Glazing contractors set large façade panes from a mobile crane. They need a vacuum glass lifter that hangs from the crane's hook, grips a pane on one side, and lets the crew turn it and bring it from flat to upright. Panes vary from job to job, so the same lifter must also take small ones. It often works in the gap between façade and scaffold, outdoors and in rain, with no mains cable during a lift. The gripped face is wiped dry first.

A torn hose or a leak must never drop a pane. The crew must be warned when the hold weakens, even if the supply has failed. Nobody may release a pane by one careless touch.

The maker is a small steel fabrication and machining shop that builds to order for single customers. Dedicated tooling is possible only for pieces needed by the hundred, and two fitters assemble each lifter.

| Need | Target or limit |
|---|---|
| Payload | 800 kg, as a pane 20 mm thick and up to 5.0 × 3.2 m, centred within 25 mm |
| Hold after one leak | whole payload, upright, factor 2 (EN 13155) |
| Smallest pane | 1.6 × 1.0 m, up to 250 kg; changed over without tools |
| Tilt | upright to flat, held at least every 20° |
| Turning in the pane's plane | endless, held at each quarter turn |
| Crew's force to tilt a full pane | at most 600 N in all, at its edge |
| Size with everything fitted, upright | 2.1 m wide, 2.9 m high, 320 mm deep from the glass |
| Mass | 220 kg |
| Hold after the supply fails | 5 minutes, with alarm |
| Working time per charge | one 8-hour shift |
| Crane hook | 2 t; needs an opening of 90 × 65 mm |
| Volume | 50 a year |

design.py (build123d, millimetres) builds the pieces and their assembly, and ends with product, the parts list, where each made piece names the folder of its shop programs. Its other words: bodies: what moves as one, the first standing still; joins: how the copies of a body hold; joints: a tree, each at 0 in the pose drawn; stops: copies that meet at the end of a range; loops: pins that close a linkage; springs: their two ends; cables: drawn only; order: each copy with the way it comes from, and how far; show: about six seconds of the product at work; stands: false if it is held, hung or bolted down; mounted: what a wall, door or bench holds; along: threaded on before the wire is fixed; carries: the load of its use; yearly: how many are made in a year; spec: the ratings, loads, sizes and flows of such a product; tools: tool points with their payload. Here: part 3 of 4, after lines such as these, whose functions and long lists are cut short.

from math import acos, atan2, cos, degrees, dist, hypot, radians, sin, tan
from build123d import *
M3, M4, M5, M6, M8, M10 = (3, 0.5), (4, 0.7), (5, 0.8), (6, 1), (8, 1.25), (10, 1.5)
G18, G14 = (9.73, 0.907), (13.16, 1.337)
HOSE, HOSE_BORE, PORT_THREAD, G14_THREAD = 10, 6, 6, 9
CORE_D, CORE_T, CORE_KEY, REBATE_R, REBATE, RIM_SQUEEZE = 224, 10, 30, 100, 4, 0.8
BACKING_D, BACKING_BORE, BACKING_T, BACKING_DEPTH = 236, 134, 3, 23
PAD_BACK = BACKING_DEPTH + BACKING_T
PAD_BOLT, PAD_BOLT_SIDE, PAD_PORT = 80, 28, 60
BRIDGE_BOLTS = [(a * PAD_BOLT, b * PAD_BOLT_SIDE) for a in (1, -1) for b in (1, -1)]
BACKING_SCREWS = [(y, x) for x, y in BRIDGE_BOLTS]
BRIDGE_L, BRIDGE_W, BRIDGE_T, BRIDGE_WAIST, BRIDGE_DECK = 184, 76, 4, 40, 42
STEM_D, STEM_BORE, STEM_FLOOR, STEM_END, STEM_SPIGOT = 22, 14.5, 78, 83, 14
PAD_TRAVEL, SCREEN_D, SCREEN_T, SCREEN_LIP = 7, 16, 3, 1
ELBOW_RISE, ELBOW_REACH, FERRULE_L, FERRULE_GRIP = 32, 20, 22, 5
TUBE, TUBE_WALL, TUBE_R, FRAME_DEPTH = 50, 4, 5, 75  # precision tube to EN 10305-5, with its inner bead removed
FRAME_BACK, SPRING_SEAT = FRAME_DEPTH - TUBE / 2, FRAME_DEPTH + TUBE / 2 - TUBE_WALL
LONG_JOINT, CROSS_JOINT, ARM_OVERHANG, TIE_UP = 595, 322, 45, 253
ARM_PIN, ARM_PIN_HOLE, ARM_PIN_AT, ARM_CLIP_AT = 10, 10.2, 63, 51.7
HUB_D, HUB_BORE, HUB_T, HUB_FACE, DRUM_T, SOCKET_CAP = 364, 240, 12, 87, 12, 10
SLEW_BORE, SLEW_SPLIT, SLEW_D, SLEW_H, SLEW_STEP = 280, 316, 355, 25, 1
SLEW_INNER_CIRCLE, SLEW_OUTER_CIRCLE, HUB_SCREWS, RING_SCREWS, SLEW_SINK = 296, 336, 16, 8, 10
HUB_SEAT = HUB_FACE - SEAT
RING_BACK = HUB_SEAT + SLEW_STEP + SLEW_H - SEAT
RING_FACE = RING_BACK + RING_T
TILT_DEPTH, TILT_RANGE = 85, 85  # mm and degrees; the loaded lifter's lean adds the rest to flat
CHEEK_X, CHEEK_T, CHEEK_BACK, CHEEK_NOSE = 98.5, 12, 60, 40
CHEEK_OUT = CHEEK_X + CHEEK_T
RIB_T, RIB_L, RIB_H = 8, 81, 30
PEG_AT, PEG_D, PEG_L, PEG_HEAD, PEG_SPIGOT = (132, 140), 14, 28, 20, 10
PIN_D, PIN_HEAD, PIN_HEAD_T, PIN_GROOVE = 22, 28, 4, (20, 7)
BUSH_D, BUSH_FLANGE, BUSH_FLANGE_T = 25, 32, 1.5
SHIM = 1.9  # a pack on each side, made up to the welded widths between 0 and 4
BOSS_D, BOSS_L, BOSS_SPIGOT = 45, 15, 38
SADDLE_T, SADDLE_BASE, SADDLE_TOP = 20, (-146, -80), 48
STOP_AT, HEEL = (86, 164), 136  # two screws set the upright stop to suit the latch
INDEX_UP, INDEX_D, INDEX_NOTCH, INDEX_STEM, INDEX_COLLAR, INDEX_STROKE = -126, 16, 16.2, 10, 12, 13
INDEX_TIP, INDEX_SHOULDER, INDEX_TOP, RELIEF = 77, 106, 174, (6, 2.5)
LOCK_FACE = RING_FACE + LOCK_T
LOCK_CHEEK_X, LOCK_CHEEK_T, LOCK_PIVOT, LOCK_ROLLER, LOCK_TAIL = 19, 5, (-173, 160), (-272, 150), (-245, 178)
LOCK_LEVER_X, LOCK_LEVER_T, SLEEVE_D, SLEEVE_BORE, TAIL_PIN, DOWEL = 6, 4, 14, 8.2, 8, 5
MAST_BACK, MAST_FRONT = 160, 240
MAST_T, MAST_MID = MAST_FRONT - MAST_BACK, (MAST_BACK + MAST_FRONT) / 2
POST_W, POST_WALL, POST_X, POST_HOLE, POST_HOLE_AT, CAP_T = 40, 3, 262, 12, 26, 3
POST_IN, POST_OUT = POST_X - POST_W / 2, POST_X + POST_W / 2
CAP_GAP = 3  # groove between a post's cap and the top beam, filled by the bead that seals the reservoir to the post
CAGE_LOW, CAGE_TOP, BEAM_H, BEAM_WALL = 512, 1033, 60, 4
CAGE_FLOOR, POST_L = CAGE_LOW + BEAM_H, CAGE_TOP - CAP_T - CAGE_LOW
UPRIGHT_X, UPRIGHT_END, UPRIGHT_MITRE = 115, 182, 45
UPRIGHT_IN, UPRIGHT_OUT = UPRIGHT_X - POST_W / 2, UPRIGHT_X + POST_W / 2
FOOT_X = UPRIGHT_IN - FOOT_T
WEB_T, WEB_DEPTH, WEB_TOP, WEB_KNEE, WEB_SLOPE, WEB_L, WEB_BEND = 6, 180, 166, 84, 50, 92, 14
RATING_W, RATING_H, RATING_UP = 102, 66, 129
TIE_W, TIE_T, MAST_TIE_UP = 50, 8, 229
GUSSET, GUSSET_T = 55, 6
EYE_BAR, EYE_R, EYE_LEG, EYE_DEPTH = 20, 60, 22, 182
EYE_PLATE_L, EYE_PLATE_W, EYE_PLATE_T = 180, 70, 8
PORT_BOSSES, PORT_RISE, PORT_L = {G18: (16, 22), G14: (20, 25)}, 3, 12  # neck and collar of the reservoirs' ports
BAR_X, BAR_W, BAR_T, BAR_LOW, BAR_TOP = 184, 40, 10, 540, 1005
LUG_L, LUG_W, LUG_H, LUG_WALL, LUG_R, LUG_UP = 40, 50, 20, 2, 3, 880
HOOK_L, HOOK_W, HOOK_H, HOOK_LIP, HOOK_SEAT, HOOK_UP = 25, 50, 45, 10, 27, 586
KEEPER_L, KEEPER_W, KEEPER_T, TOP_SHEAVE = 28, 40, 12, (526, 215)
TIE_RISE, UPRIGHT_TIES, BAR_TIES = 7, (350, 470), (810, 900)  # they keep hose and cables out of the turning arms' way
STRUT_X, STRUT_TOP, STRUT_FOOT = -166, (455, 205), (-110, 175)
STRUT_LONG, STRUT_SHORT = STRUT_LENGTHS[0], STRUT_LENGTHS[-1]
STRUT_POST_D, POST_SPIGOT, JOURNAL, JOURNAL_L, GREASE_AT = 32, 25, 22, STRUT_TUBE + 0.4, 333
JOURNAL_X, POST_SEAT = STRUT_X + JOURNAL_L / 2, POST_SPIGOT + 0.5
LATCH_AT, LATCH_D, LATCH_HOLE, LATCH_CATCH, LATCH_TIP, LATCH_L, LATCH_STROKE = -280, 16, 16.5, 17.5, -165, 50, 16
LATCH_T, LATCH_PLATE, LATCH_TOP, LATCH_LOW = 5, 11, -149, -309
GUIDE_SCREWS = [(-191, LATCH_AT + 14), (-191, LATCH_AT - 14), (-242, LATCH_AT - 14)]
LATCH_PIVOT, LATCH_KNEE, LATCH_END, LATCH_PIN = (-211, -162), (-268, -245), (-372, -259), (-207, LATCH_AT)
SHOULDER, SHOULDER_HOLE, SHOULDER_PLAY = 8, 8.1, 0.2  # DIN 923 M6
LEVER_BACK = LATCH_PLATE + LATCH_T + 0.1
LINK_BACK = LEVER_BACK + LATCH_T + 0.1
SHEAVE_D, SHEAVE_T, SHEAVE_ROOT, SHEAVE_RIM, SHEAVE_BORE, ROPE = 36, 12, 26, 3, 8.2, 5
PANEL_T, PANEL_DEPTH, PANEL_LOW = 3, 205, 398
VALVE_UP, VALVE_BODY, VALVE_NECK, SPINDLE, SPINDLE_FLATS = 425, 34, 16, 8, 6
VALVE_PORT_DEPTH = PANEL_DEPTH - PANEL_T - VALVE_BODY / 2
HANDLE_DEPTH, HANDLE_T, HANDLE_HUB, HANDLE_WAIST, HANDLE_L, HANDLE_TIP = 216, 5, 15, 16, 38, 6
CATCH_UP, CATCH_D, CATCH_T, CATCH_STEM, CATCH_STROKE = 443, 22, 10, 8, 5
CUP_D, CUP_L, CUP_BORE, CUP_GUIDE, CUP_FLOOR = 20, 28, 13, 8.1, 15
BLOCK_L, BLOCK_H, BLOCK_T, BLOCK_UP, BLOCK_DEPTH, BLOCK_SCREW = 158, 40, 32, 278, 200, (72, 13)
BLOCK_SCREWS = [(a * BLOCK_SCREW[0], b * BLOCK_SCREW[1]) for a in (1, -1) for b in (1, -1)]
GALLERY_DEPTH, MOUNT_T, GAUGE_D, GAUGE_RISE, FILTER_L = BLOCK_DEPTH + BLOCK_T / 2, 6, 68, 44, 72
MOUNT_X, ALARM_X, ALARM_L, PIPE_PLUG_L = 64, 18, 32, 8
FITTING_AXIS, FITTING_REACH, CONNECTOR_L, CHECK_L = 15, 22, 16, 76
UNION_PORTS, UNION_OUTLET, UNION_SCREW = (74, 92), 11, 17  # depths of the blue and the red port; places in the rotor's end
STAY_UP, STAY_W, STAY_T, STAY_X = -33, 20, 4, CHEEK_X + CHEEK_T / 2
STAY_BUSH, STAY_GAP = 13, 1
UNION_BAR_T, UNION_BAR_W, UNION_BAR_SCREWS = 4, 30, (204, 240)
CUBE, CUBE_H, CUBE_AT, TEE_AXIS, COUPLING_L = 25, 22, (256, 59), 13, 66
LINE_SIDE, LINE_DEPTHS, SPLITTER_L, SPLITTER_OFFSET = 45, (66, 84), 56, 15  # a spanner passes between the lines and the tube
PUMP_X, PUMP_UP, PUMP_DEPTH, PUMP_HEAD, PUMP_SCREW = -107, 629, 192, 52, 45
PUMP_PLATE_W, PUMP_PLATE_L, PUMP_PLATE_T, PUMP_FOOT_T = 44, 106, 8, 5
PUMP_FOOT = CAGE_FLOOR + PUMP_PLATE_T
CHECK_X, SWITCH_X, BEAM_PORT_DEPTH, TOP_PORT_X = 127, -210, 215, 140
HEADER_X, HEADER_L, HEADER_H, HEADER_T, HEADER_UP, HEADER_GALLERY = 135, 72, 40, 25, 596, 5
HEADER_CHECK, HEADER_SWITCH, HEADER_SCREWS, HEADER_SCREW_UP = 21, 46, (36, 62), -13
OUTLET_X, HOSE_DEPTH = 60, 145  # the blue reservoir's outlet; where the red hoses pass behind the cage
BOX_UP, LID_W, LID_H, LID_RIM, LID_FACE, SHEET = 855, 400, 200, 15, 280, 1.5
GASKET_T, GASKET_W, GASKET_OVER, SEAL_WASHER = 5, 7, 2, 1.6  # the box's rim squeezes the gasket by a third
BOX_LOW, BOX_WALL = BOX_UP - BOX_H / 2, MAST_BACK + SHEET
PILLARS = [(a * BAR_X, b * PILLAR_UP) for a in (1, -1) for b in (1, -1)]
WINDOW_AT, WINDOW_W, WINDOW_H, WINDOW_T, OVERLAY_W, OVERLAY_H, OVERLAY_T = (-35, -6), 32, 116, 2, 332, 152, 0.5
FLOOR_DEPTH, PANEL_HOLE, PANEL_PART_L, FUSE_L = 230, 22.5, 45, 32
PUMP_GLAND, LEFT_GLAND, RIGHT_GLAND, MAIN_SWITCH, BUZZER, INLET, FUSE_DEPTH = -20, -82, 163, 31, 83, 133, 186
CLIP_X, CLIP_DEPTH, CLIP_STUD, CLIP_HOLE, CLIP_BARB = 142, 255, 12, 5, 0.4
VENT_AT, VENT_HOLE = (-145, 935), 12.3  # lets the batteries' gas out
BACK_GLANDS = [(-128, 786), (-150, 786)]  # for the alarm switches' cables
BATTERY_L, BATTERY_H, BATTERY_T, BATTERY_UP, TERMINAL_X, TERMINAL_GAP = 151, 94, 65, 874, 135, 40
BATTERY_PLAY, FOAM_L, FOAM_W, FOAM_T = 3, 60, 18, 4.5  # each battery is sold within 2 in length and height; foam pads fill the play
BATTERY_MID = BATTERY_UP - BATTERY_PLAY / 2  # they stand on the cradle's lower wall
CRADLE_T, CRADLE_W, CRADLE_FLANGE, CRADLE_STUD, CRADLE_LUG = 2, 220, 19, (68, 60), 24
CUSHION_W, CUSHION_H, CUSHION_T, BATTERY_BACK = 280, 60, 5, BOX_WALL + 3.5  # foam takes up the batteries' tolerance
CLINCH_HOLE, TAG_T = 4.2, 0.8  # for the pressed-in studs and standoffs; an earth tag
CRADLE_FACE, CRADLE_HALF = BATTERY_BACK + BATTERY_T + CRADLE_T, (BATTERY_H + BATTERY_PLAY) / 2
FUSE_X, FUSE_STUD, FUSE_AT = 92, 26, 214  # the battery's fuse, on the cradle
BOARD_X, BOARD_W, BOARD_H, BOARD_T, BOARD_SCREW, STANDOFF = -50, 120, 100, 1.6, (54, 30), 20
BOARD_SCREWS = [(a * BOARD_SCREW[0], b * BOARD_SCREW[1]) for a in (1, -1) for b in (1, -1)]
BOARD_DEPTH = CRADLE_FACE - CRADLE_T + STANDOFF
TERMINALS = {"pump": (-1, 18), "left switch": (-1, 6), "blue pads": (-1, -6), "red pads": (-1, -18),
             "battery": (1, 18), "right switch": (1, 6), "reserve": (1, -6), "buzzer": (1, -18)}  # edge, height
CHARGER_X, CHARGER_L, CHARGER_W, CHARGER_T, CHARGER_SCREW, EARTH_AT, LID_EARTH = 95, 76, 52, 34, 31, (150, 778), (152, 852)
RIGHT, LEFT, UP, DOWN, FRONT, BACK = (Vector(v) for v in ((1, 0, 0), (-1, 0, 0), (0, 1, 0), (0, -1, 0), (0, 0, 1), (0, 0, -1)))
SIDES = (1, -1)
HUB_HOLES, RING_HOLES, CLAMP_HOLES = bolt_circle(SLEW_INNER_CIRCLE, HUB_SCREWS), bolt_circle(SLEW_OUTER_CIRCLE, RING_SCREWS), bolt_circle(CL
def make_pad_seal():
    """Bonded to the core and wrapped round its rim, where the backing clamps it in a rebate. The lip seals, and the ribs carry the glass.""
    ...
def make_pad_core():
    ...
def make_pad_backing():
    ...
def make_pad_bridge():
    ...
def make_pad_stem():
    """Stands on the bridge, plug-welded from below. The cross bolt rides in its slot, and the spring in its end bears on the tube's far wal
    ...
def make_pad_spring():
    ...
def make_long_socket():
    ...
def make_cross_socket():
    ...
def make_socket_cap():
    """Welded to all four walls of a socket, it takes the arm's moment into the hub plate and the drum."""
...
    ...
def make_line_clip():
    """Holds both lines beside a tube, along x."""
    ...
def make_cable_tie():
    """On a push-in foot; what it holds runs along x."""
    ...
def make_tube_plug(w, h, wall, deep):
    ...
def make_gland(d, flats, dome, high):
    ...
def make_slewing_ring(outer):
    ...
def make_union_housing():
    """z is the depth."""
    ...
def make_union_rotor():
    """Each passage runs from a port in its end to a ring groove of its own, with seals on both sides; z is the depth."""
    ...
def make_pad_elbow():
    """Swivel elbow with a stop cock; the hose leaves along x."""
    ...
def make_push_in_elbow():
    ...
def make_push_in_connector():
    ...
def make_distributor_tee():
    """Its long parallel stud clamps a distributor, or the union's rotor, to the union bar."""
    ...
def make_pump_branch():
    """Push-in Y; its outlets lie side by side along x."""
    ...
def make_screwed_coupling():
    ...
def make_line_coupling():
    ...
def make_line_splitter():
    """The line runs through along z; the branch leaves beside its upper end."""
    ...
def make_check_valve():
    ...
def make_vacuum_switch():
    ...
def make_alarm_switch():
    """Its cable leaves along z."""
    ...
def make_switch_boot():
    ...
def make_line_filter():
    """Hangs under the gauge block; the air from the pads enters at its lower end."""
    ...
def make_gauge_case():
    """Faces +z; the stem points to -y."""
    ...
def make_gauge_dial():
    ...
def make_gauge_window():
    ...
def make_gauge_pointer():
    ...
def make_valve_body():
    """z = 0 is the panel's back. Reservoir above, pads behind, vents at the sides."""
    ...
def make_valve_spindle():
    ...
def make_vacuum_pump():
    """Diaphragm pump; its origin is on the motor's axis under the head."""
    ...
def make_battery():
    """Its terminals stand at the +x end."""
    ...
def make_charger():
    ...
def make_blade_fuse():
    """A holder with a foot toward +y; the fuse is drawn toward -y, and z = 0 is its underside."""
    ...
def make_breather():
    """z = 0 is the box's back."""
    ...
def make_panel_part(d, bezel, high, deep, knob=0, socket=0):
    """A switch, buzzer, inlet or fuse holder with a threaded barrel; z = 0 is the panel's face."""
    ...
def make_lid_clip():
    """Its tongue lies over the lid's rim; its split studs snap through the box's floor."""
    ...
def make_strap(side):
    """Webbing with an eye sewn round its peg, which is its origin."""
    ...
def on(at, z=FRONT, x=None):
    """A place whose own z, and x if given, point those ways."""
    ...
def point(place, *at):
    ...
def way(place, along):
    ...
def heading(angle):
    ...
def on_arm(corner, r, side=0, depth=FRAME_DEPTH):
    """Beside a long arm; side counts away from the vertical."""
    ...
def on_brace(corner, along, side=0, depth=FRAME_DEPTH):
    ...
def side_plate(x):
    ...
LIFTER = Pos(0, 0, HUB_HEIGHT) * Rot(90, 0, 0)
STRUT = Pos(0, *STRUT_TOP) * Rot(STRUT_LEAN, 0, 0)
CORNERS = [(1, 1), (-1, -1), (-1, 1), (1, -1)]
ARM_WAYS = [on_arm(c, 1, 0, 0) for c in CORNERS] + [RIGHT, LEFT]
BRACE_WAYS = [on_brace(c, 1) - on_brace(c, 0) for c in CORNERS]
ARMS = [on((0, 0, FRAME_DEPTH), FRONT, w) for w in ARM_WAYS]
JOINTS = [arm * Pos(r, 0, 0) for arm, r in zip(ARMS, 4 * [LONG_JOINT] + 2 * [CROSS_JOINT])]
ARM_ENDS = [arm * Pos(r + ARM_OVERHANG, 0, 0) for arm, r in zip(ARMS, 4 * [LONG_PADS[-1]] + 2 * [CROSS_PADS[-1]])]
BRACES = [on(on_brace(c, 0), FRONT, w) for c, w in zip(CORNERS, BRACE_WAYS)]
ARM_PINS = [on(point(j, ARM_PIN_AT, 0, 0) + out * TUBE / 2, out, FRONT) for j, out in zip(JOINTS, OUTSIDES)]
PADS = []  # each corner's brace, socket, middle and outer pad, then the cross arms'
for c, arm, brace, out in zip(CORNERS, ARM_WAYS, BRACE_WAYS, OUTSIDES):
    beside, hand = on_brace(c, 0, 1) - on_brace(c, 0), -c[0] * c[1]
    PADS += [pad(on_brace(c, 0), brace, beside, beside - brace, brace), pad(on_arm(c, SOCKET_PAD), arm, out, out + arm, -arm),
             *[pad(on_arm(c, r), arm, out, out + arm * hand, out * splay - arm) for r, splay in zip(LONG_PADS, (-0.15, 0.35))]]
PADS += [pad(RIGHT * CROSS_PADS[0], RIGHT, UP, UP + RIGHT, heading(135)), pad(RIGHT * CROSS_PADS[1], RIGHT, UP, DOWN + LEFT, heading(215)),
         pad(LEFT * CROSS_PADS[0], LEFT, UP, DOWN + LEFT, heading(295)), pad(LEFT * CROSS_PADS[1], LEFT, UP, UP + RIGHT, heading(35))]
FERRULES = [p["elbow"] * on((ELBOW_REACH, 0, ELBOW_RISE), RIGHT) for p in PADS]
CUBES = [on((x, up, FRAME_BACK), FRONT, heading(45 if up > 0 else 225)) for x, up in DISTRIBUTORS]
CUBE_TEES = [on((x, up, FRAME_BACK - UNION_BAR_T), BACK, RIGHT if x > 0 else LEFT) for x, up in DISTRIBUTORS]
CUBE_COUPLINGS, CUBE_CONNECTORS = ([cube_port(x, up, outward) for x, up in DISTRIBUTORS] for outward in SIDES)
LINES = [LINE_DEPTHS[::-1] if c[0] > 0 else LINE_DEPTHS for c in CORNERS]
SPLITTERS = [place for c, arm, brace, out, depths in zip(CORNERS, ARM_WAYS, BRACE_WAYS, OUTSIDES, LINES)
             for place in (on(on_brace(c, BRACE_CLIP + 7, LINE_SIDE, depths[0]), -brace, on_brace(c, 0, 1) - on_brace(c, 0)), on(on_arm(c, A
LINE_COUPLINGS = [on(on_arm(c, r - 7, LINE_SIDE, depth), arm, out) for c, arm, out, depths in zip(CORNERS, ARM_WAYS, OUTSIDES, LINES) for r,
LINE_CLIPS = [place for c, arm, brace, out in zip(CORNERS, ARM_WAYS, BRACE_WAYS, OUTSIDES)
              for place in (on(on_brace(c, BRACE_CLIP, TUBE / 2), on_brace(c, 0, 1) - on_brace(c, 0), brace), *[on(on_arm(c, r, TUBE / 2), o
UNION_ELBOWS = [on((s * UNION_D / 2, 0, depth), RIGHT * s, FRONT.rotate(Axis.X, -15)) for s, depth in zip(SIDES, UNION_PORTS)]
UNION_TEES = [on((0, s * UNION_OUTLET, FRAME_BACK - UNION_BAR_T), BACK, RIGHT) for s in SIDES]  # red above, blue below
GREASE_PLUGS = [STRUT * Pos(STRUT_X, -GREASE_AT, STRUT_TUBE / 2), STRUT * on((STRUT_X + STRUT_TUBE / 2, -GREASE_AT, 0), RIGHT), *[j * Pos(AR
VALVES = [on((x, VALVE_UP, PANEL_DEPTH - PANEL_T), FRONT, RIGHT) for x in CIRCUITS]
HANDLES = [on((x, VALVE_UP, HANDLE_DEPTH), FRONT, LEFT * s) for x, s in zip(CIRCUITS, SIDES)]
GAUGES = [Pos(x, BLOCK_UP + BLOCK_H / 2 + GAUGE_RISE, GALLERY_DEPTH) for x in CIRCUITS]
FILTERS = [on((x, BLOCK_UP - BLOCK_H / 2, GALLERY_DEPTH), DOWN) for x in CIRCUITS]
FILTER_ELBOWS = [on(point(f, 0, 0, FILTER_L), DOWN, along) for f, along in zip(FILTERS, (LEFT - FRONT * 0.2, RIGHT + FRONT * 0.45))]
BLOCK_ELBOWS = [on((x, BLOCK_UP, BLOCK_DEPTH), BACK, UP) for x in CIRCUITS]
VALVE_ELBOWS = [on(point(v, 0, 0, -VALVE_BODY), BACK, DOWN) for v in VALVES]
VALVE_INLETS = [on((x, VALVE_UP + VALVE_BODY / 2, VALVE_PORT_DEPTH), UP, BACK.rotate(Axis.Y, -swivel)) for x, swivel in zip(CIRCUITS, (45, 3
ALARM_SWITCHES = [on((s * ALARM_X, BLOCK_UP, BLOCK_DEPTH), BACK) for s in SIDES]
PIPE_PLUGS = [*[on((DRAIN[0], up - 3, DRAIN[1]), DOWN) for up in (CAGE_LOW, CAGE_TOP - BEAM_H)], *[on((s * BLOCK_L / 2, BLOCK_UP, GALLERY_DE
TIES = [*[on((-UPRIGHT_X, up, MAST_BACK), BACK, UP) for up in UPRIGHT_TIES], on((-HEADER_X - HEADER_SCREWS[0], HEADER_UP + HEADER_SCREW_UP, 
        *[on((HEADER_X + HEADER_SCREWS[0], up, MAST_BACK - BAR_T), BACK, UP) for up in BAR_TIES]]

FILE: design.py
PORTS = [on((OUTLET_X, CAGE_LOW, VALVE_PORT_DEPTH), DOWN, BACK.rotate(Axis.Y, 30)), on((SWITCH_X, CAGE_FLOOR, BEAM_PORT_DEPTH), UP), on((TOP_PORT_X, CAGE_TOP - BEAM_H / 2, MAST_BACK), BACK, DOWN),
         on((CHECK_X, CAGE_FLOOR, BEAM_PORT_DEPTH), UP)]
TANK_OUTLET, TANK_SWITCH, TANK_ELBOW, TANK_CHECK = (port * Pos(0, 0, PORT_RISE) for port in PORTS)
HEADER = Pos(HEADER_X, HEADER_UP, MAST_BACK)
HEADER_ELBOWS = [HEADER * on((x, HEADER_GALLERY, HEADER_T / 2), RIGHT * s, BACK.rotate(Axis.X, 40 * s)) for x, s in zip((0, HEADER_L), SIDES[::-1])]
CHECKS = [HEADER * on((HEADER_CHECK, HEADER_H / 2, HEADER_T / 2), UP), TANK_CHECK]
SWITCHES = [HEADER * Pos(HEADER_SWITCH, HEADER_GALLERY, HEADER_T), TANK_SWITCH]
PUMP = Pos(PUMP_X, PUMP_UP, PUMP_DEPTH)
PUMP_BRANCH = PUMP * on((38, PUMP_HEAD, 20), RIGHT, FRONT)
ELBOWS = UNION_ELBOWS + FILTER_ELBOWS + BLOCK_ELBOWS + VALVE_ELBOWS + VALVE_INLETS + HEADER_ELBOWS + [TANK_ELBOW, TANK_OUTLET]
END_FACES = [on((JOURNAL_X - JOURNAL_L, *at), LEFT) for at in (STRUT_TOP, STRUT_FOOT)]
SHEAVES = [STRUT * on((*LATCH_END, LEVER_BACK), BACK), on((-POST_OUT, *TOP_SHEAVE), LEFT)]
JAM_NUTS = [STRUT * on((*LATCH_PIVOT, LATCH_PLATE), BACK), STRUT * on((*LATCH_KNEE, LEVER_BACK), BACK), STRUT * Pos(*LATCH_END, LEVER_BACK + LATCH_T),
            on((POST_WALL - POST_OUT, *TOP_SHEAVE), RIGHT)]
FOAM_DEPTH = CRADLE_FACE - 2 * CRADLE_T - 2 - FOAM_W / 2
BATTERY_PADS = [place for s in SIDES for place in (on((s * (BATTERY_L + BATTERY_PLAY), BATTERY_UP, FOAM_DEPTH), LEFT * s), on((s * BATTERY_L / 2, BATTERY_UP + CRADLE_HALF, FOAM_DEPTH), DOWN))]
BATTERY_FUSE = on((FUSE_X, BATTERY_UP + CRADLE_HALF + CRADLE_T, FUSE_AT), UP, RIGHT)
STUDS = [*[Pos(*at, MAST_BACK) for at in CRADLE_STUDS], *[Pos(CHARGER_X, BATTERY_UP + s * CHARGER_SCREW, CRADLE_FACE - CRADLE_T) for s in SIDES],
         BATTERY_FUSE * Pos(0, FUSE_STUD, -CRADLE_T), Pos(*EARTH_AT, MAST_BACK), on((*LID_EARTH, LID_FACE), BACK, DOWN)]
STUD_GRIPS = 4 * [SHEET + CRADLE_T] + 2 * [CRADLE_T + 3] + [CRADLE_T + 2]
EARTH_TAGS = [STUDS[7] * on((0, 0, SHEET), FRONT, LEFT), STUDS[7] * on((0, 0, SHEET + TAG_T + 3.2), FRONT, heading(30)), STUDS[8] * Pos(0, 0, SHEET)]
FLOOR = [on((x, BOX_LOW, depth), DOWN) for x, depth, _ in FLOOR_HOLES[:7]]
BACK_FITTINGS = [on((*at, MAST_BACK), BACK) for at in (VENT_AT, *BACK_GLANDS)]
FLOOR_NUTS = [on((x, BOX_LOW + SHEET, depth), UP) for x, depth, _ in FLOOR_HOLES[:7]]


def placed(piece, *places):
    return [LIFTER * place * piece for place in places]


if __name__ == "__main__":
    assembly = Compound(children=[
        *placed(make_bottom_beam(), Pos(0, CAGE_LOW + BEAM_H / 2, MAST_MID)),  # Bottom beam
        *placed(make_top_beam(), Pos(0, CAGE_TOP - BEAM_H / 2, MAST_MID)),  # Top beam
        *placed(make_cage_post(), on((POST_X, CAGE_LOW + POST_L, MAST_MID), LEFT, DOWN), on((-POST_X, CAGE_LOW, MAST_MID), RIGHT, UP)),  # Cage post
        *placed(make_post_cap(), *[on((s * (POST_X + CAP_GAP / 2), CAGE_LOW + POST_L, MAST_MID), UP) for s in SIDES]),  # Post cap
        *placed(make_tube_plug(MAST_T, POST_W, POST_WALL, 8), *[on((s * POST_X, CAGE_LOW, MAST_MID), LEFT, DOWN) for s in SIDES]),  # Post plug
        *placed(make_small_port(), *PORTS[:3]),  # Small port
        *placed(make_large_port(), PORTS[3]),  # Large port
        *placed(make_eye_plate(), Pos(0, CAGE_TOP + EYE_PLATE_T / 2, MAST_MID)),  # Eye plate
        *placed(make_lifting_eye(), Pos(0, CAGE_TOP + EYE_PLATE_T, EYE_DEPTH)),  # Lifting eye
        *placed(make_right_upright(), on((UPRIGHT_X, CAGE_LOW, MAST_MID), LEFT, DOWN)),  # Right upright
        *placed(make_left_upright(), on((-UPRIGHT_X, CAGE_LOW, MAST_MID), LEFT, DOWN)),  # Left upright
        *placed(make_gusset(), on((UPRIGHT_OUT, CAGE_LOW, MAST_FRONT - TUBE_R - GUSSET_T), FRONT, DOWN), on((-UPRIGHT_OUT, CAGE_LOW, MAST_FRONT - TUBE_R - GUSSET_T), FRONT, LEFT)),  # Gusset
        *placed(make_foot_plate(), side_plate(FOOT_X), side_plate(-UPRIGHT_IN)),  # Foot plate
        *placed(make_pivot_boss(), *[on((s * UPRIGHT_IN, 0, TILT_DEPTH), LEFT * s, FRONT) for s in SIDES]),  # Pivot boss
        *placed(make_tilt_pin(), *[on((s * BOSS_END, 0, TILT_DEPTH), RIGHT * s) for s in SIDES]),  # Tilt pin
        *placed(make_set_screw(6, 12, 3), *[Pos(s * (BOSS_END + BOSS_L / 2), 0, TILT_DEPTH + PIN_GROOVE[0] / 2 + 12) for s in SIDES]),  # Pin screw
        *placed(make_ring(PIN_D + 0.1, BUSH_FLANGE, SHIM), *[on((s * UPRIGHT_IN, 0, TILT_DEPTH), RIGHT * s) for s in SIDES]),  # Tilt shim
        *placed(make_foot_web(), Pos(0, WEB_KNEE, WEB_DEPTH)),  # Foot web
        *placed(make_rating_plate(), Pos(0, RATING_UP, WEB_DEPTH)),  # Rating plate
        *placed(make_mast_tie(), Pos(0, MAST_TIE_UP, MAST_BACK + 5)),  # Mast tie
        *placed(make_gauge_mount(), Pos(0, BLOCK_UP, BLOCK_DEPTH - MOUNT_T), on((0, BLOCK_UP, BLOCK_DEPTH), BACK, LEFT)),  # Gauge mount
        *placed(make_valve_panel(), Pos(0, VALVE_UP, PANEL_DEPTH)),  # Valve panel
        *placed(make_catch_cup(), Pos(0, CATCH_UP, CUP_BACK)),  # Catch cup
        *placed(make_back_bar(), *[Pos(s * BAR_X, BOX_UP, MAST_BACK - BAR_T) for s in SIDES]),  # Back bar
        *placed(make_side_lug(), *[on((s * POST_OUT, LUG_UP, MAST_MID + 10), FRONT, RIGHT * s) for s in SIDES]),  # Side lug
        *placed(make_stowing_hook(), Pos(POST_OUT, HOOK_UP, MAST_FRONT - TUBE_R - HOOK_W)),  # Stowing hook
        *placed(make_rope_keeper(), Pos(-POST_OUT - KEEPER_L, TOP_SHEAVE[0] + SHEAVE_D / 2 + 2, TOP_SHEAVE[1])),  # Rope keeper
        *placed(make_pump_plate(), on((PUMP_X, CAGE_FLOOR, PUMP_DEPTH), UP)),  # Pump plate
        *placed(make_upper_strut_post(), on((-UPRIGHT_OUT, *STRUT_TOP), LEFT)),  # Upper strut post

        *placed(make_head_ring(), Pos(0, 0, RING_BACK)),  # Head ring
        *placed(make_head_cheek(), side_plate(CHEEK_X), side_plate(-CHEEK_OUT)),  # Head cheek
        *placed(make_head_rib(), *[on((s * CHEEK_OUT, s * RIB_T / 2, RING_FACE), DOWN * s, RIGHT * s) for s in SIDES]),  # Head rib
        *placed(make_strap_peg(), *[on((s * CHEEK_OUT, *PEG_AT), RIGHT * s) for s in SIDES]),  # Strap peg
        *placed(make_lower_strut_post(), on((-CHEEK_OUT, *STRUT_FOOT), LEFT)),  # Lower strut post
        *placed(make_post_saddle(), side_plate(-CHEEK_OUT - SADDLE_T)),  # Post saddle
        *placed(make_tilt_bush(), *[on((s * CHEEK_X, 0, TILT_DEPTH), RIGHT * s) for s in SIDES]),  # Tilt bush
        *placed(make_ring(10.5, 30, 2.5), *END_FACES),  # End washer
        *placed(make_screw("hex", 10, 20), *[face * Pos(0, 0, 2.5) for face in END_FACES]),  # End screw
        *placed(make_screw("hex", 8, 20), *[Pos(*at, HEEL - HEADS["hex"][8][1]) for at in STOP_SCREWS]),  # Stop screw
        *placed(make_nut(8, 13, 4), *[Pos(*at, RING_FACE) for at in STOP_SCREWS]),  # Stop nut
        *placed(make_strap(1), Pos(CHEEK_OUT + PEG_L / 2, *PEG_AT)),  # Short strap
        *placed(make_strap(-1), Pos(-CHEEK_OUT - PEG_L / 2, *PEG_AT)),  # Long strap
        *placed(make_slewing_ring(True), Pos(0, 0, HUB_SEAT + SLEW_STEP)),  # Slewing outer ring
        *placed(make_slewing_ring(False), Pos(0, 0, HUB_SEAT)),  # Slewing inner ring
        *placed(make_screw("cap", 8, 25), *[on((*at, HUB_SEAT + SLEW_STEP + SLEW_SINK), BACK) for at in RING_HOLES]),  # Ring screw
        *placed(make_screw("cap", 8, 25), *[on((*at, HUB_FACE - HUB_T), BACK) for at in HUB_HOLES]),  # Hub screw

        *placed(make_lock_plate(), Pos(0, 0, RING_FACE)),  # Lock plate
        *placed(make_lock_cheek(), side_plate(LOCK_CHEEK_X), side_plate(-LOCK_CHEEK_X - LOCK_CHEEK_T)),  # Lock cheek
        *placed(make_lock_barrel(), Pos(0, INDEX_UP, 0)),  # Lock barrel
        *placed(make_index_pin(), Pos(0, INDEX_UP, 0)),  # Index pin
        *placed(make_index_spring(), Pos(0, INDEX_UP, INDEX_SHOULDER)),  # Index spring
        *placed(make_ring(0, DOWEL, 24), on((-12, INDEX_UP, LOCK_PIVOT[1]), RIGHT)),  # Index dowel
        *placed(make_nut(8, 13, 6.8, 2.4), Pos(0, INDEX_UP, INDEX_TOP)),  # Index nut

        *placed(make_lock_lever(), side_plate(LOCK_LEVER_X), side_plate(-LOCK_LEVER_X - LOCK_LEVER_T)),  # Lock lever
        *placed(make_lock_sleeve(), *[on((0, *at), RIGHT) for at in (LOCK_PIVOT, LOCK_ROLLER)]),  # Lock sleeve
        *placed(make_cord_pin(), on((0, *LOCK_TAIL), RIGHT)),  # Cord pin
        *placed(make_screw("hex", 8, 60), *[on((-LOCK_CHEEK_X - LOCK_CHEEK_T, *at), LEFT) for at in (LOCK_PIVOT, LOCK_ROLLER)]),  # Lock axle
        *placed(make_nut(8, 13, 6.8, 2.4), *[on((LOCK_CHEEK_X + LOCK_CHEEK_T, *at), RIGHT) for at in (LOCK_PIVOT, LOCK_ROLLER)]),  # Axle nut
        *placed(make_screw("hex", 10, 20), *[Pos(*at, LOCK_FACE) for at in LOCK_BOLTS]),  # Lock bolt

        *placed(make_strut_tube(), STRUT * on((STRUT_X, 0, 0), FRONT, DOWN)),  # Strut tube
        *placed(make_strut_bar(), STRUT * on((STRUT_X, -STRUT_LONG, 0), FRONT, UP)),  # Strut bar
        *placed(make_strut_eye(), STRUT * on((STRUT_X, -STRUT_LONG, 0), RIGHT)),  # Strut eye
        *placed(make_grease_plug(), *GREASE_PLUGS),  # Grease plug
        *placed(make_latch_plate(), STRUT * Pos(0, 0, LATCH_PLATE)),  # Latch plate
        *placed(make_latch_guide(), STRUT),  # Latch guide
        *placed(make_screw("button", 5, 16), *[STRUT * Pos(*at, LATCH_PLATE + LATCH_T) for at in GUIDE_SCREWS]),  # Guide screw
        *placed(make_screw("cap", 5, 8), STRUT * Pos(*LATCH_REST, LATCH_PLATE + LATCH_T)),  # Rest screw
        *placed(make_latch_bolt(), STRUT * on((LATCH_TIP, LATCH_AT, 0), LEFT, FRONT)),  # Latch bolt
        *placed(make_latch_spring(), STRUT * on((LATCH_TIP - LATCH_L, LATCH_AT, 0), LEFT)),  # Latch spring
        *placed(make_latch_lever(), STRUT * Pos(0, 0, LEVER_BACK)),  # Latch lever
        *placed(make_latch_link(), STRUT * Pos(0, 0, LINK_BACK)),  # Latch link
        *placed(make_shoulder_screw(LATCH_T), STRUT * Pos(*LATCH_PIVOT, LATCH_PLATE + LATCH_T), STRUT * Pos(*LATCH_KNEE, LEVER_BACK + LATCH_T)),  # Lever screw
        *placed(make_link_pin(), STRUT * Pos(*LATCH_PIN, 0)),  # Link pin
        *placed(make_e_clip(), STRUT * on((*LATCH_PIN, LINK_BACK), BACK, UP)),  # Link clip
        *placed(make_shoulder_screw(SHEAVE_T), *SHEAVES),  # Sheave screw
        *placed(make_rope_sheave(), *[s * Pos(0, 0, SHOULDER_PLAY / 2) for s in SHEAVES]),  # Rope sheave
        *placed(make_nut(6, 10, 3), *JAM_NUTS),  # Jam nut

        *placed(make_hub_plate(), Pos(0, 0, HUB_FACE - HUB_T)),  # Hub plate
        *placed(make_hub_drum(), Pos(0, 0, FRAME_BACK)),  # Hub drum
        *placed(make_socket_cap(), *ARMS),  # Socket cap
        *placed(make_long_socket(), *ARMS[:4]),  # Long socket
        *placed(make_cross_socket(), *ARMS[4:]),  # Cross socket
        *placed(make_right_brace(), *BRACES[:2]),  # Right brace
        *placed(make_left_brace(), *BRACES[2:]),  # Left brace
        *placed(make_frame_tie(), *[on((0, s * TIE_UP, FRAME_DEPTH), FRONT, RIGHT * s) for s in SIDES]),  # Frame tie
        *placed(make_arm_spigot(), *JOINTS),  # Arm spigot
        *placed(make_long_extension(), *ARMS[:4]),  # Long extension
        *placed(make_cross_extension(), *ARMS[4:]),  # Cross extension
        *placed(make_arm_pin(), *ARM_PINS),  # Arm pin
        *placed(make_arm_clip(), *[pin * Pos(0, 0, -ARM_CLIP_AT) for pin in ARM_PINS]),  # Arm clip
        *placed(make_tube_plug(TUBE, TUBE, TUBE_WALL, 14), *ARM_ENDS),  # Arm plug

        *placed(make_pad_seal(), *[p["seal"] for p in PADS]),  # Pad seal
        *placed(make_pad_core(), *[p["seal"] * Pos(0, 0, BACKING_DEPTH - CORE_T) for p in PADS]),  # Pad core
        *placed(make_pad_backing(), *[p["seal"] * Pos(0, 0, BACKING_DEPTH) for p in PADS]),  # Pad backing
        *placed(make_ring(0, SCREEN_D, SCREEN_T), *[p["seal"] * Pos(PAD_PORT, PAD_PORT, BACKING_DEPTH - CORE_T - SCREEN_T) for p in PADS]),  # Pad screen
        *placed(make_screw("cap", 6, 12), *[p["bridge"] * Pos(*at, PAD_BACK) for p in PADS for at in BACKING_SCREWS]),  # Backing screw
        *placed(make_pad_bridge(), *[p["bridge"] * Pos(0, 0, PAD_BACK) for p in PADS]),  # Pad bridge
        *placed(make_screw("hex", 6, 16), *[p["bridge"] * Pos(*at, PAD_BACK + BRIDGE_T) for p in PADS for at in BRIDGE_BOLTS]),  # Bridge bolt
        *placed(make_pad_stem(), *[p["bridge"] * Pos(0, 0, BRIDGE_DECK) for p in PADS]),  # Pad stem
        *placed(make_pad_spring(), *[p["bridge"] * Pos(0, 0, STEM_FLOOR) for p in PADS]),  # Pad spring
        *placed(make_screw("hex", 8, 60), *[p["bolt"] for p in PADS]),  # Cross bolt
        *placed(make_nut(8, 13, 6.8, 2.4), *[p["bolt"] * on((0, 0, -TUBE), BACK) for p in PADS]),  # Cross nut
        *placed(make_pad_elbow(), *[p["elbow"] for p in PADS]),  # Pad elbow
        *placed(make_ring(HOSE, 13, FERRULE_L), *FERRULES),  # Hose ferrule

        *placed(make_union_housing(), Pos()),  # Union housing
        *placed(make_union_rotor(), Pos()),  # Union rotor
        *placed(make_union_stay(), Pos(0, STAY_UP, CHEEK_BACK - STAY_T)),  # Union stay
        *placed(make_stay_bush(), Pos(0, STAY_UP, CHEEK_BACK - STAY_T)),  # Stay bush
        *placed(make_shoulder_screw(STAY_T + STAY_GAP), on((0, STAY_UP, CHEEK_BACK + STAY_GAP), BACK)),  # Bush screw
        *placed(make_screw("button", 5, 12), *[on((s * STAY_X, STAY_UP, CHEEK_BACK - STAY_T), BACK) for s in SIDES]),  # Stay screw
        *placed(make_union_bar(), Pos(0, 0, FRAME_BACK - UNION_BAR_T)),  # Union bar
        *placed(make_screw("cap", 4, 8), *[on((s * x, 0, FRAME_BACK - UNION_BAR_T), BACK) for s in SIDES for x in UNION_BAR_SCREWS]),  # Union bar screw
        *placed(make_screw("cap", 4, 10), *[on((s * UNION_SCREW, 0, FRAME_BACK - UNION_BAR_T), BACK) for s in SIDES]),  # Rotor screw
        *placed(make_distributor(), *CUBES),  # Distributor
        *placed(make_distributor_tee(), *CUBE_TEES, *UNION_TEES),  # Distributor tee
        *placed(make_screwed_coupling(), *CUBE_COUPLINGS),  # Screwed coupling
        *placed(make_line_splitter(), *SPLITTERS),  # Line splitter
        *placed(make_line_coupling(), *LINE_COUPLINGS),  # Line coupling
        *placed(make_line_clip(), *LINE_CLIPS),  # Line clip
        *placed(make_push_in_elbow(), *ELBOWS),  # Push-in elbow
        *placed(make_push_in_connector(), *CUBE_CONNECTORS),  # Push-in connector
        *placed(make_set_screw(G18[0], PIPE_PLUG_L, 5), *PIPE_PLUGS),  # Pipe plug
        *placed(make_cable_tie(), *TIES),  # Cable tie

        *placed(make_gauge_block(), Pos(0, BLOCK_UP, BLOCK_DEPTH)),  # Gauge block
        *placed(make_screw("cap", 5, 40), *[Pos(x, BLOCK_UP + up, BLOCK_DEPTH + BLOCK_T) for x, up in BLOCK_SCREWS]),  # Block screw
        *placed(make_gauge_case(), *GAUGES),  # Gauge case
        *placed(make_gauge_dial(), *GAUGES),  # Gauge dial
        *placed(make_gauge_pointer(), *GAUGES),  # Gauge pointer
        *placed(make_gauge_window(), *[g * Pos(0, 0, 14) for g in GAUGES]),  # Gauge window
        *placed(make_line_filter(), *FILTERS),  # Line filter
        *placed(make_alarm_switch(), *ALARM_SWITCHES),  # Alarm switch
        *placed(make_valve_body(), *VALVES),  # Valve body
        *placed(make_valve_spindle(), *VALVES),  # Valve spindle
        *placed(make_nut(VALVE_NECK, 19, 5), *[v * Pos(0, 0, PANEL_T) for v in VALVES]),  # Valve nut
        *placed(make_valve_lever(), HANDLES[0]),  # Valve lever
        *placed(make_left_valve_lever(), HANDLES[1]),  # Left valve lever
        *placed(make_ring(4.3, 9, 0.8), *[h * Pos(0, 0, HANDLE_T) for h in HANDLES]),  # Valve washer
        *placed(make_screw("pan", 4, 8), *[h * Pos(0, 0, HANDLE_T + 0.8) for h in HANDLES]),  # Valve screw
        *placed(make_catch_button(), Pos(0, CATCH_UP, 0)),  # Catch button
        *placed(make_catch_spring(), Pos(0, CATCH_UP, CUP_BACK + CUP_FLOOR)),  # Catch spring
        *placed(make_e_clip(), on((0, CATCH_UP, CUP_BACK), BACK, DOWN)),  # Catch clip
        *placed(make_vacuum_pump(), PUMP),  # Vacuum pump
        *placed(make_screw("cap", 5, 12), *[on((PUMP_X, PUMP_FOOT + PUMP_FOOT_T, PUMP_DEPTH + s * PUMP_SCREW), UP) for s in SIDES]),  # Pump screw
        *placed(make_pump_branch(), PUMP_BRANCH),  # Pump branch
        *placed(make_header(), HEADER),  # Header
        *placed(make_screw("cap", 5, 20), *[HEADER * on((x, HEADER_SCREW_UP, -BAR_T), BACK) for x in HEADER_SCREWS]),  # Header screw
        *placed(make_check_valve(), *CHECKS),  # Check valve
        *placed(make_vacuum_switch(), *SWITCHES),  # Vacuum switch
        *placed(make_switch_boot(), *SWITCHES),  # Switch boot

        *placed(make_control_box(), Pos(0, BOX_UP, MAST_BACK)),  # Control box
        *placed(make_box_lid(), on((0, BOX_UP, LID_FACE), BACK, LEFT)),  # Box lid
        *placed(make_lid_gasket(), Pos(0, BOX_UP, LID_FACE - SHEET - GASKET_T)),  # Lid gasket
        *placed(make_lamp_window(), Pos(WINDOW_AT[0], BOX_UP + WINDOW_AT[1], LID_FACE - SHEET - WINDOW_T)),  # Lamp window
        *placed(make_front_overlay(), Pos(0, BOX_UP, LID_FACE)),  # Front overlay
        *placed(make_lid_pillar(), *[Pos(x, BOX_UP + up, BOX_WALL + SEAL_WASHER) for x, up in PILLARS]),  # Lid pillar
        *placed(make_ring(6.4, 12, SEAL_WASHER), *[Pos(x, BOX_UP + up, depth) for depth in (BOX_WALL, LID_FACE - SHEET - SEAL_WASHER) for x, up in PILLARS]),  # Sealing washer
        *placed(make_screw("cap", 6, 25), *[on((x, BOX_UP + up, MAST_BACK - BAR_T), BACK) for x, up in PILLARS]),  # Box screw
        *placed(make_screw("pan", 6, 12), *[Pos(x, BOX_UP + up, LID_FACE) for x, up in PILLARS]),  # Lid screw
        *placed(make_lid_clip(), *[on((s * CLIP_X, BOX_LOW, CLIP_DEPTH), DOWN) for s in SIDES]),  # Lid clip
        *placed(make_battery_cushion(), Pos(0, BATTERY_UP, BOX_WALL)),  # Battery cushion
        *placed(make_battery(), *[on((s * BATTERY_L / 2, BATTERY_MID, BATTERY_BACK + BATTERY_T / 2), FRONT * s, RIGHT * s) for s in SIDES]),  # Battery
        *placed(make_battery_cradle(), Pos(0, BATTERY_UP, BOX_WALL)),  # Battery cradle
        *placed(make_battery_pad(), *BATTERY_PADS),  # Battery pad
        *placed(make_clinch_stud(), *STUDS),  # Clinch stud
        *placed(make_nut(4, 7, 3.2, 1.8), *[stud * Pos(0, 0, grip) for stud, grip in zip(STUDS, STUD_GRIPS)]),  # Stud nut
        *placed(make_earth_tag(), *EARTH_TAGS),  # Earth tag
        *placed(make_nut(4, 7, 3.2), *[tag * Pos(0, 0, TAG_T) for tag in EARTH_TAGS]),  # Earth nut
        *placed(make_blade_fuse(), BATTERY_FUSE),  # Battery fuse
        *placed(make_ring(3, CLINCH_HOLE, STANDOFF), *[Pos(BOARD_X + x, BATTERY_UP + up, CRADLE_FACE - CRADLE_T) for x, up in BOARD_SCREWS]),  # Board standoff
        *placed(make_control_board(), Pos(BOARD_X, BATTERY_UP, BOARD_DEPTH)),  # Control board
        *placed(make_screw("pan", 3, 6), *[Pos(BOARD_X + x, BATTERY_UP + up, BOARD_DEPTH + BOARD_T) for x, up in BOARD_SCREWS]),  # Board screw
        *placed(make_charger(), Pos(CHARGER_X, BATTERY_UP, CRADLE_FACE)),  # Charger
        *placed(make_gland(16, 19, 21.2, 25), *FLOOR[:2]),  # Large gland
        *placed(make_nut(16, 20, 4), *FLOOR_NUTS[:2]),  # Large lock nut
        *placed(make_gland(12, 15, 16.7, 22), FLOOR[2], *BACK_FITTINGS[1:]),  # Small gland
        *placed(make_breather(), BACK_FITTINGS[0]),  # Breather
        *placed(make_nut(12, 15, 4), *FLOOR_NUTS[2:4], *[Pos(*at, BOX_WALL) for at in (VENT_AT, *BACK_GLANDS)]),  # Small lock nut
        *placed(make_panel_part(12, 16, 24, FUSE_L), FLOOR[3]),  # Mains fuse
        *placed(make_panel_part(22, 32, 12, PANEL_PART_L, knob=10), FLOOR[4]),  # Main switch
        *placed(make_panel_part(22, 32, 14, PANEL_PART_L, socket=6), FLOOR[5]),  # Buzzer
        *placed(make_panel_part(22, 32, 14, PANEL_PART_L, socket=20), FLOOR[6]),  # Charging inlet
        *placed(make_nut(22, 25, 5), *FLOOR_NUTS[4:]),  # Panel nut
    ])


# ---------------------------------------------------------------- the product

YELLOW, ZINC, GREY, BLACK, STEEL = "#e39a1e paint", "zinc steel", "#b9bcc0 paint", "black plastic", "stainless steel"
RED_HOSE, BLUE_HOSE = "#c4161c plastic", "#1479a8 plastic"
S235, S355, CRMO, ALUMINIUM, STAINLESS = "mild steel S235", "structural steel S355", "alloy steel 42CrMo4", "aluminium 6061-T6", "stainless steel 304"
SHAFT_STAINLESS = "stainless steel 420"


def made(material, finish, *names):
    return {name: {"folder": name.lower().replace(" ", "_"), "material": material, "finish": finish} for name in names}


def standard(name, finish=ZINC):
    return {"bought": name, "finish": finish}


def unit(name, material, finish, grams, *threads, **more):
    return {"bought": name, "material": material, "finish": finish, "grams": grams, "threads": list(threads), **more}


def male(thread, length=PORT_THREAD, at=(0, 0, 0), along=BACK):
    return {"male": True, "d": thread[0], "pitch": thread[1], "from": list(at), "to": list(Vector(at) + along * length)}


def female(thread, length, at=(0, 0, 0), along=FRONT):
    return {**male(thread, length, at, along), "male": False}


def copies(name, *numbers):
    return [f"{name}-{k}" for k in numbers]


def every(name, count):
    return copies(name, *range(1, count + 1))


def spot(at):
    return list(point(LIFTER, *at))


def toward(along):
    return list(way(LIFTER, along).normalized())


def joint(name, kind, parent, child, at, along, limits=None, **more):
    return {"name": name, "type": kind, "on": parent, "moves": child, "at": spot(at), "axis": toward(along), **({"range": limits} if limits else {}), **more}


def joined(how, first, *others):
    return [[first, other, how] for other in others]


def put(names, along=None, travel=0, **more):
    names = [names] if isinstance(names, str) else names
    return {"put": names, **({"from": toward(along), "travel": travel} if along else {}), **more}


def moves(*steps):
    return [list(way(LIFTER, step)) for step in steps]


def group(name, along, travel, *steps):
    return [{"group": name, "steps": list(steps)}, put("@" + name, along, travel)]


def each_put(name, places, travel=20, first=1):
    """One step for each copy, from where its own z points."""
    return [put(f"{name}-{k}", way(place, FRONT), travel) for k, place in enumerate(places, first)]


def cable(d, finish, *stations):
    """Stations are (body, point) or (body, point, direction); without a direction it runs smoothly through."""
    points = [Vector(s[1]) for s in stations]
    through = []
    for k, (body, at, *along) in enumerate(stations):
        if not along:
            before, after = points[k] - points[k - 1], points[k + 1] - points[k]
            along = [before.normalized() * after.length + after.normalized() * before.length]
        through.append([body, spot(at), toward(along[0])])
    return {"d": d, "finish": finish, "through": through}


def via(body, *points):
    return [(body, at) for at in points]


def out_of(body, place, at, along=FRONT):
    return body, point(place, *at), way(place, along)


def into(body, place, at, along=FRONT):
    return body, point(place, *at), -way(place, along)


def through(place, length, forward=1):
    return [out_of("frame", place, (0, 0, z), FRONT * forward) for z in (0, length)[::forward]]


def to_pad(k):
    return [into(f"pad {k + 1}", FERRULES[k], (0, 0, z)) for z in (FERRULE_L, FERRULE_GRIP)]


ELBOW_MOUTH, CONNECTOR_MOUTH, BRANCH_MOUTH, TAB = ((FITTING_REACH, 0, FITTING_AXIS), RIGHT), ((0, 0, CONNECTOR_L),), ((SPLITTER_OFFSET, 0, SPLITTER_L),), (10 - TAG_T / 2, 0, 8)


def corner_hoses(k):
    """The two lines of one corner, and their branches. The upper distributors are red, the lower blue."""
    c = CORNERS[k]
    near, far = (DISTRIBUTORS.index((c[0] * CUBE_AT[0], s * c[1] * CUBE_AT[1])) for s in SIDES)
    loop = [(c[0] * x, c[1] * up, depth) for x, up, depth in ((321 + 6 * c[1], -20, 33), (321 + 6 * c[1], 24, 38), (313, 70, 64), (284, 112, 82), (238, 160, 85))]
    starts = {LINE_DEPTHS[0]: (near, [out_of("frame", CUBE_CONNECTORS[near], *CONNECTOR_MOUTH), *via("frame", on_brace(c, -60, LINE_SIDE - 2, LINE_DEPTHS[0]))]),
              LINE_DEPTHS[1]: (far, [out_of("frame", CUBE_TEES[far], (FITTING_REACH, 0, TEE_AXIS), RIGHT), *via("frame", *loop)])}
    hoses = []
    for line, depth in enumerate(LINES[k]):
        source, start = starts[depth]
        colour, splitter, coupling = RED_HOSE if source < 2 else BLUE_HOSE, SPLITTERS[2 * k + line], LINE_COUPLINGS[2 * k + line]
        past_pad = ("frame", on_arm(c, 640, LINE_SIDE, depth), ARM_WAYS[k])
        if line == 0:
            run = [*through(splitter, SPLITTER_L, -1), *through(coupling, COUPLING_L), past_pad]
        else:
            run = [*[("frame", on_brace(c, along, LINE_SIDE, depth), BRACE_WAYS[k]) for along in (60, 120)], *through(splitter, SPLITTER_L), *through(coupling, COUPLING_L),
                   past_pad, *via("frame", on_arm(c, 770, 84, 72), on_arm(c, 930, 112, 70))]
        hoses += [cable(HOSE, colour, *start, *run, *to_pad(4 * k + 2 + line)), cable(HOSE, colour, out_of("frame", splitter, *BRANCH_MOUTH), *to_pad(4 * k + line))]
    return hoses


def hub_hoses(k):
    """From the union to a distributor, and from there to a pad of the cross arm."""
    (x, up), colour, side = DISTRIBUTORS[k], RED_HOSE if k < 2 else BLUE_HOSE, SIDES[k % 2]
    tee, bow, target = UNION_TEES[k // 2], ((400, 160), (-500, 178), (490, -178), (-420, -170))[k], (16, 19, 17, 18)[k]
    return [cable(HOSE, colour, out_of("frame", tee, (side * FITTING_REACH, 0, TEE_AXIS), RIGHT * side), into("frame", CUBE_TEES[k], (-FITTING_REACH, 0, TEE_AXIS), LEFT)),
            cable(HOSE, colour, out_of("frame", CUBE_COUPLINGS[k], (0, 0, COUPLING_L)), ("frame", (*bow, 60), RIGHT * side), *to_pad(target))]


def terminal(name, pin=0):
    edge, up = TERMINALS[name]
    return "mast", (BOARD_X + edge * BOARD_W / 2, BATTERY_UP + up + 2.5 * pin, BOARD_DEPTH + BOARD_T + 4), LEFT * edge


def battery_pole(side, front, along):
    return "mast", (side * TERMINAL_X, BATTERY_MID + BATTERY_H / 2 + 6, BATTERY_BACK + (BATTERY_T + front * TERMINAL_GAP) / 2), along


def fuse_tag(side, along):
    return "mast", point(BATTERY_FUSE, side * 14, 0, 8), along


def charger_lead(x, edge):
    return "mast", (CHARGER_X + x, BATTERY_UP + edge * (CHARGER_W / 2 - 1), CRADLE_FACE + 16), UP


def gland(x):
    return [("mast", (x, BOX_LOW + up, FLOOR_DEPTH), UP) for up in (-25, 8)]


def back_gland(at):
    """Up behind the box, and in through a gland in its back."""
    x, up = at
    return [("mast", (x, up - 12, MAST_BACK - 34), UP), *[("mast", (x, up, MAST_BACK + depth), FRONT) for depth in (-22, 8)]]


def tied(k, side=0):
    return out_of("mast", TIES[k], (0, side, TIE_RISE), RIGHT)


def panel_tag(x, angle, sense=1):
    """A side terminal of a part in the box's floor; the angle counts from the front toward the right."""
    out = FRONT.rotate(Axis.Y, angle)
    return "mast", Vector(x, BOX_LOW + PANEL_PART_L - 6, FLOOR_DEPTH) + out * 11, out * sense


def mains_fuse_tag(up, side, sense):
    return "mast", (MAIN_SWITCH + 6 * side, BOX_LOW + up, FUSE_DEPTH), RIGHT * side * sense


def pad_copies(k):
    four = range(4 * k - 3, 4 * k + 1)
    return [f"{name}-{k}" for name in ("Pad seal", "Pad core", "Pad backing", "Pad screen", "Pad bridge", "Pad stem", "Pad spring", "Pad elbow", "Hose ferrule")] \
        + copies("Backing screw", *four) + copies("Bridge bolt", *four)


def pad_steps(k):
    four, head = range(4 * k - 3, 4 * k + 1), way(PADS[k - 1]["bolt"], FRONT)
    nut_way = [-head * 16, way(PADS[k - 1]["bolt"], RIGHT) * 20, FRONT * 50, head * 200] if k in (1, 5, 9, 13) else [-head * 16]  # a brace's nut goes in under the mast
    return [*group(f"pad {k}", BACK, 60, put(f"Pad core-{k}"), put(f"Pad seal-{k}", in_place="poured"),  # pressed and vulcanised round the core
                   put(f"Pad screen-{k}", BACK, 15), put(f"Pad backing-{k}", FRONT, 10),
                   put(copies("Backing screw", *four), FRONT, 15), *group(f"holder {k}", FRONT, 20, put(f"Pad bridge-{k}"), put(f"Pad stem-{k}", FRONT, 10)),
                   put(copies("Bridge bolt", *four) + [f"Pad spring-{k}", f"Pad elbow-{k}"], FRONT, 40)),
            put(f"Cross bolt-{k}", head, 66), put(f"Cross nut-{k}", path=moves(*nut_way))]


STRUT_UP, STRUT_OUT = way(STRUT, UP), way(STRUT, FRONT)
PAD_NUMBERS, RED_PADS = range(1, len(PADS) + 1), (2, 4, 6, 8, 9, 11, 13, 15, 17, 20)
SOCKETS, CAPS = every("Long socket", 4) + every("Cross socket", 2), every("Socket cap", 6)
EXTENSIONS = every("Long extension", 4) + every("Cross extension", 2)
BRACE_COPIES = every("Right brace", 2) + every("Left brace", 2)
CLIPPED = [row for k in range(4) for row in ((f"Line clip-{3 * k + 1}", BRACE_COPIES[k], [f"Line splitter-{2 * k + 1}"]),
                                             (f"Line clip-{3 * k + 2}", SOCKETS[k], [f"Line splitter-{2 * k + 2}", f"Line coupling-{2 * k + 1}"]),
                                             (f"Line clip-{3 * k + 3}", SOCKETS[k], [f"Line coupling-{2 * k + 2}"]))]
UPRIGHTS = ["Right upright-1", "Left upright-1"]
SLEWING_RING = "crossed roller slewing ring 280 x 355 x 26, sealed"
UNION = "two-passage rotary union for vacuum, G1/8, with three shaft seals"
VALVE = "three-way ball valve G1/8 for vacuum, quarter turn with end stops, panel mounting"
GAUGE = "vacuum gauge 63 mm, -1 to 0 bar, G1/4"
SWITCH = "vacuum switch G1/8, closes at -0.72 bar and opens at -0.65, 42 V 2 A"
SHOULDER_SCREW = unit("DIN 923 shoulder screw M6 x 5", "steel", ZINC, 7, male(M6, 9))
AXLE_BOLT = unit("ISO 4014 hexagon bolt M8 x 60, 8.8, with a plain shank", "steel", ZINC, 29, male(M8, 22, (0, 0, -38)))

product = {
    "name": "Vacuum glass lifter, 20 pads, two circuits, 800 kg",
    "yearly": 50,

    "pieces": {
        **made(S355, YELLOW, "Bottom beam", "Top beam", "Cage post", "Lifting eye", "Right upright", "Left upright", "Gusset", "Foot plate", "Pivot boss", "Upper strut post",
               "Head ring", "Head cheek", "Head rib", "Strap peg", "Lower strut post", "Hub plate", "Long socket", "Cross socket", "Right brace", "Left brace", "Frame tie",
               "Arm spigot", "Lock plate", "Lock barrel", "Pad backing", "Foot web", "Hub drum", "Back bar", "Socket cap", "Eye plate", "Small port", "Large port", "Post saddle"),
        **made(S235, YELLOW, "Post cap", "Mast tie", "Gauge mount", "Valve panel", "Catch cup", "Side lug", "Stowing hook", "Rope keeper", "Pump plate",
               "Lock cheek", "Lock lever", "Lock sleeve", "Cord pin"),
        **made(S355, ZINC, "Long extension", "Cross extension", "Pad bridge", "Pad stem", "Strut tube", "Strut bar", "Strut eye", "Latch plate", "Latch guide", "Latch lever", "Latch link"),
        **made(S355, "black paint", "Union bar", "Union stay"),
        **made(CRMO, ZINC, "Index pin", "Latch bolt", "Link pin"),
        **made(SHAFT_STAINLESS, STEEL, "Tilt pin"),
        **made("spring steel", ZINC, "Pad spring", "Index spring", "Latch spring", "Catch spring"),
        **made("rubber EPDM", "black rubber", "Pad seal"),
        **made(ALUMINIUM, "dark grey paint", "Pad core"),
        **made(ALUMINIUM, "aluminium", "Distributor", "Gauge block", "Header", "Lid pillar"),
        **made(STAINLESS, STEEL, "Valve lever", "Left valve lever", "Catch button"),
        **made("acetal (POM)", "#d9b070 plastic", "Rope sheave"),
        **made("steel DC01", GREY, "Control box", "Box lid"),
        **made("steel DC01", ZINC, "Battery cradle"),
        **made("foam", "black foam", "Lid gasket", "Battery cushion", "Battery pad"),
        **made("acrylic", "clear", "Lamp window"),
        **made("PC", "#f0a81c plastic", "Front overlay"),
        **made("PC", "white plastic", "Rating plate"),
        **made("FR4", "green plastic", "Control board"),
        # Socket screws are of class 10.9. Screws in tapped holes are set with threadlocker, pipe threads with sealant.
        "End screw": standard("ISO4017 M10x20"), "Ring screw": standard("ISO4762 M8x25", YELLOW), "Hub screw": standard("ISO4762 M8x25"), "Stop screw": standard("ISO4017 M8x20"),
        "Stop nut": standard("ISO4035 M8"), "Index dowel": standard("ISO2338 5x24"), "Index nut": standard("ISO7040 M8"), "Lock bolt": standard("ISO4017 M10x20"),
        "Lock axle": AXLE_BOLT, "Axle nut": standard("ISO7040 M8"), "Cross bolt": AXLE_BOLT, "Cross nut": standard("ISO7040 M8"),  # pins: their nuts are only run up snug
        "Guide screw": standard("ISO7380 M5x16"), "Lever screw": SHOULDER_SCREW, "Jam nut": standard("ISO4035 M6"), "Link clip": standard("DIN6799 6"),
        "Backing screw": standard("ISO4762 M6x12", "#b86a14 paint"), "Bridge bolt": standard("ISO4017 M6x16"), "Bush screw": SHOULDER_SCREW, "Stay screw": standard("ISO7380 M5x12"),
        "Union bar screw": standard("ISO4762 M4x8"), "Rotor screw": standard("ISO4762 M4x10"), "Block screw": standard("ISO4762 M5x40"), "Valve screw": standard("ISO7045 M4x8"),
        "Valve washer": standard("ISO7089 M4"), "Catch clip": standard("DIN6799 6"), "Pump screw": standard("ISO4762 M5x12"), "Header screw": standard("ISO4762 M5x20"),
        "Box screw": standard("ISO4762 M6x25"), "Lid screw": standard("ISO7045 M6x12"), "Sealing washer": standard("NYLON M6", "white plastic"), "Stud nut": standard("ISO10511 M4"),
        "Earth nut": standard("ISO4032 M4"), "Board standoff": standard("STANDOFF M3x20"), "Board screw": standard("ISO7045 M3x6"),
        "Large gland": standard("GLAND M16", "light grey plastic"), "Small gland": standard("GLAND M12", "light grey plastic"),
        "Pin screw": standard("ISO4026 M6x12"), "Rest screw": standard("ISO4762 M5x8"),
        "Tilt bush": unit("flanged plain bush 22 x 25 x 13.5, bronze with a PTFE lining, maintenance-free", "phosphor bronze", "bronze", 18),
        "Tilt shim": unit("pack of shim washers 22 x 32 to DIN 988", "steel", ZINC, 6),
        "Pipe plug": unit("DIN 906 socket pipe plug R1/8", "brass", "brass", 4, male(G18, PIPE_PLUG_L)),
        "Cable tie": unit("cable tie with a ribbed foot for a 5.5 mm hole", "PA6", BLACK, 1),
        "End washer": unit("DIN 9021 washer for M10", "steel", ZINC, 12),
        "Sheave screw": unit("DIN 923 shoulder screw M6 x 12", "steel", ZINC, 10, male(M6, 9)),
        "Grease plug": unit("ribbed plug for an 8 mm hole", "LDPE", "white plastic", 1),
        "Arm pin": unit("clevis pin 10 x 60 with head, 50 mm grip", "steel", ZINC, 44),
        "Arm clip": unit("spring cotter clip 3 for a 10 mm pin", "spring steel", ZINC, 4),
        "Stay bush": unit("flanged rubber bush 8 x 13 x 5", "rubber NBR", "black rubber", 1),
        "Clinch stud": unit("self-clinching knurled stud M4 x 10", "steel", ZINC, 1, male(M4, 10 - SHEET, (0, 0, SHEET), FRONT)),
        "Earth tag": unit("toothed earth tag M4 with a 6.3 mm tab", "brass", "nickel", 1),
        "Line clip": unit("twin pipe clip 14 mm with a ribbed stud", "PA6", BLACK, 5),
        "Arm plug": unit("ribbed plug for 50 x 50 tube", "LDPE", BLACK, 14),
        "Post plug": unit("ribbed plug for 80 x 40 tube", "LDPE", BLACK, 16),
        "Short strap": unit("polyester webbing strap 50 x 1000 with a sewn eye", "fabric", "#a8482a fabric", 130),
        "Long strap": unit("polyester webbing strap 50 x 1500 with a sewn eye", "fabric", "#a8482a fabric", 190),
        "Slewing outer ring": unit(SLEWING_RING, "bearing steel 100Cr6", "steel", 3400),
        "Slewing inner ring": unit(SLEWING_RING, "bearing steel 100Cr6", "steel", 2900, *[female(M8, SLEW_H, (*at, 0)) for at in HUB_HOLES]),
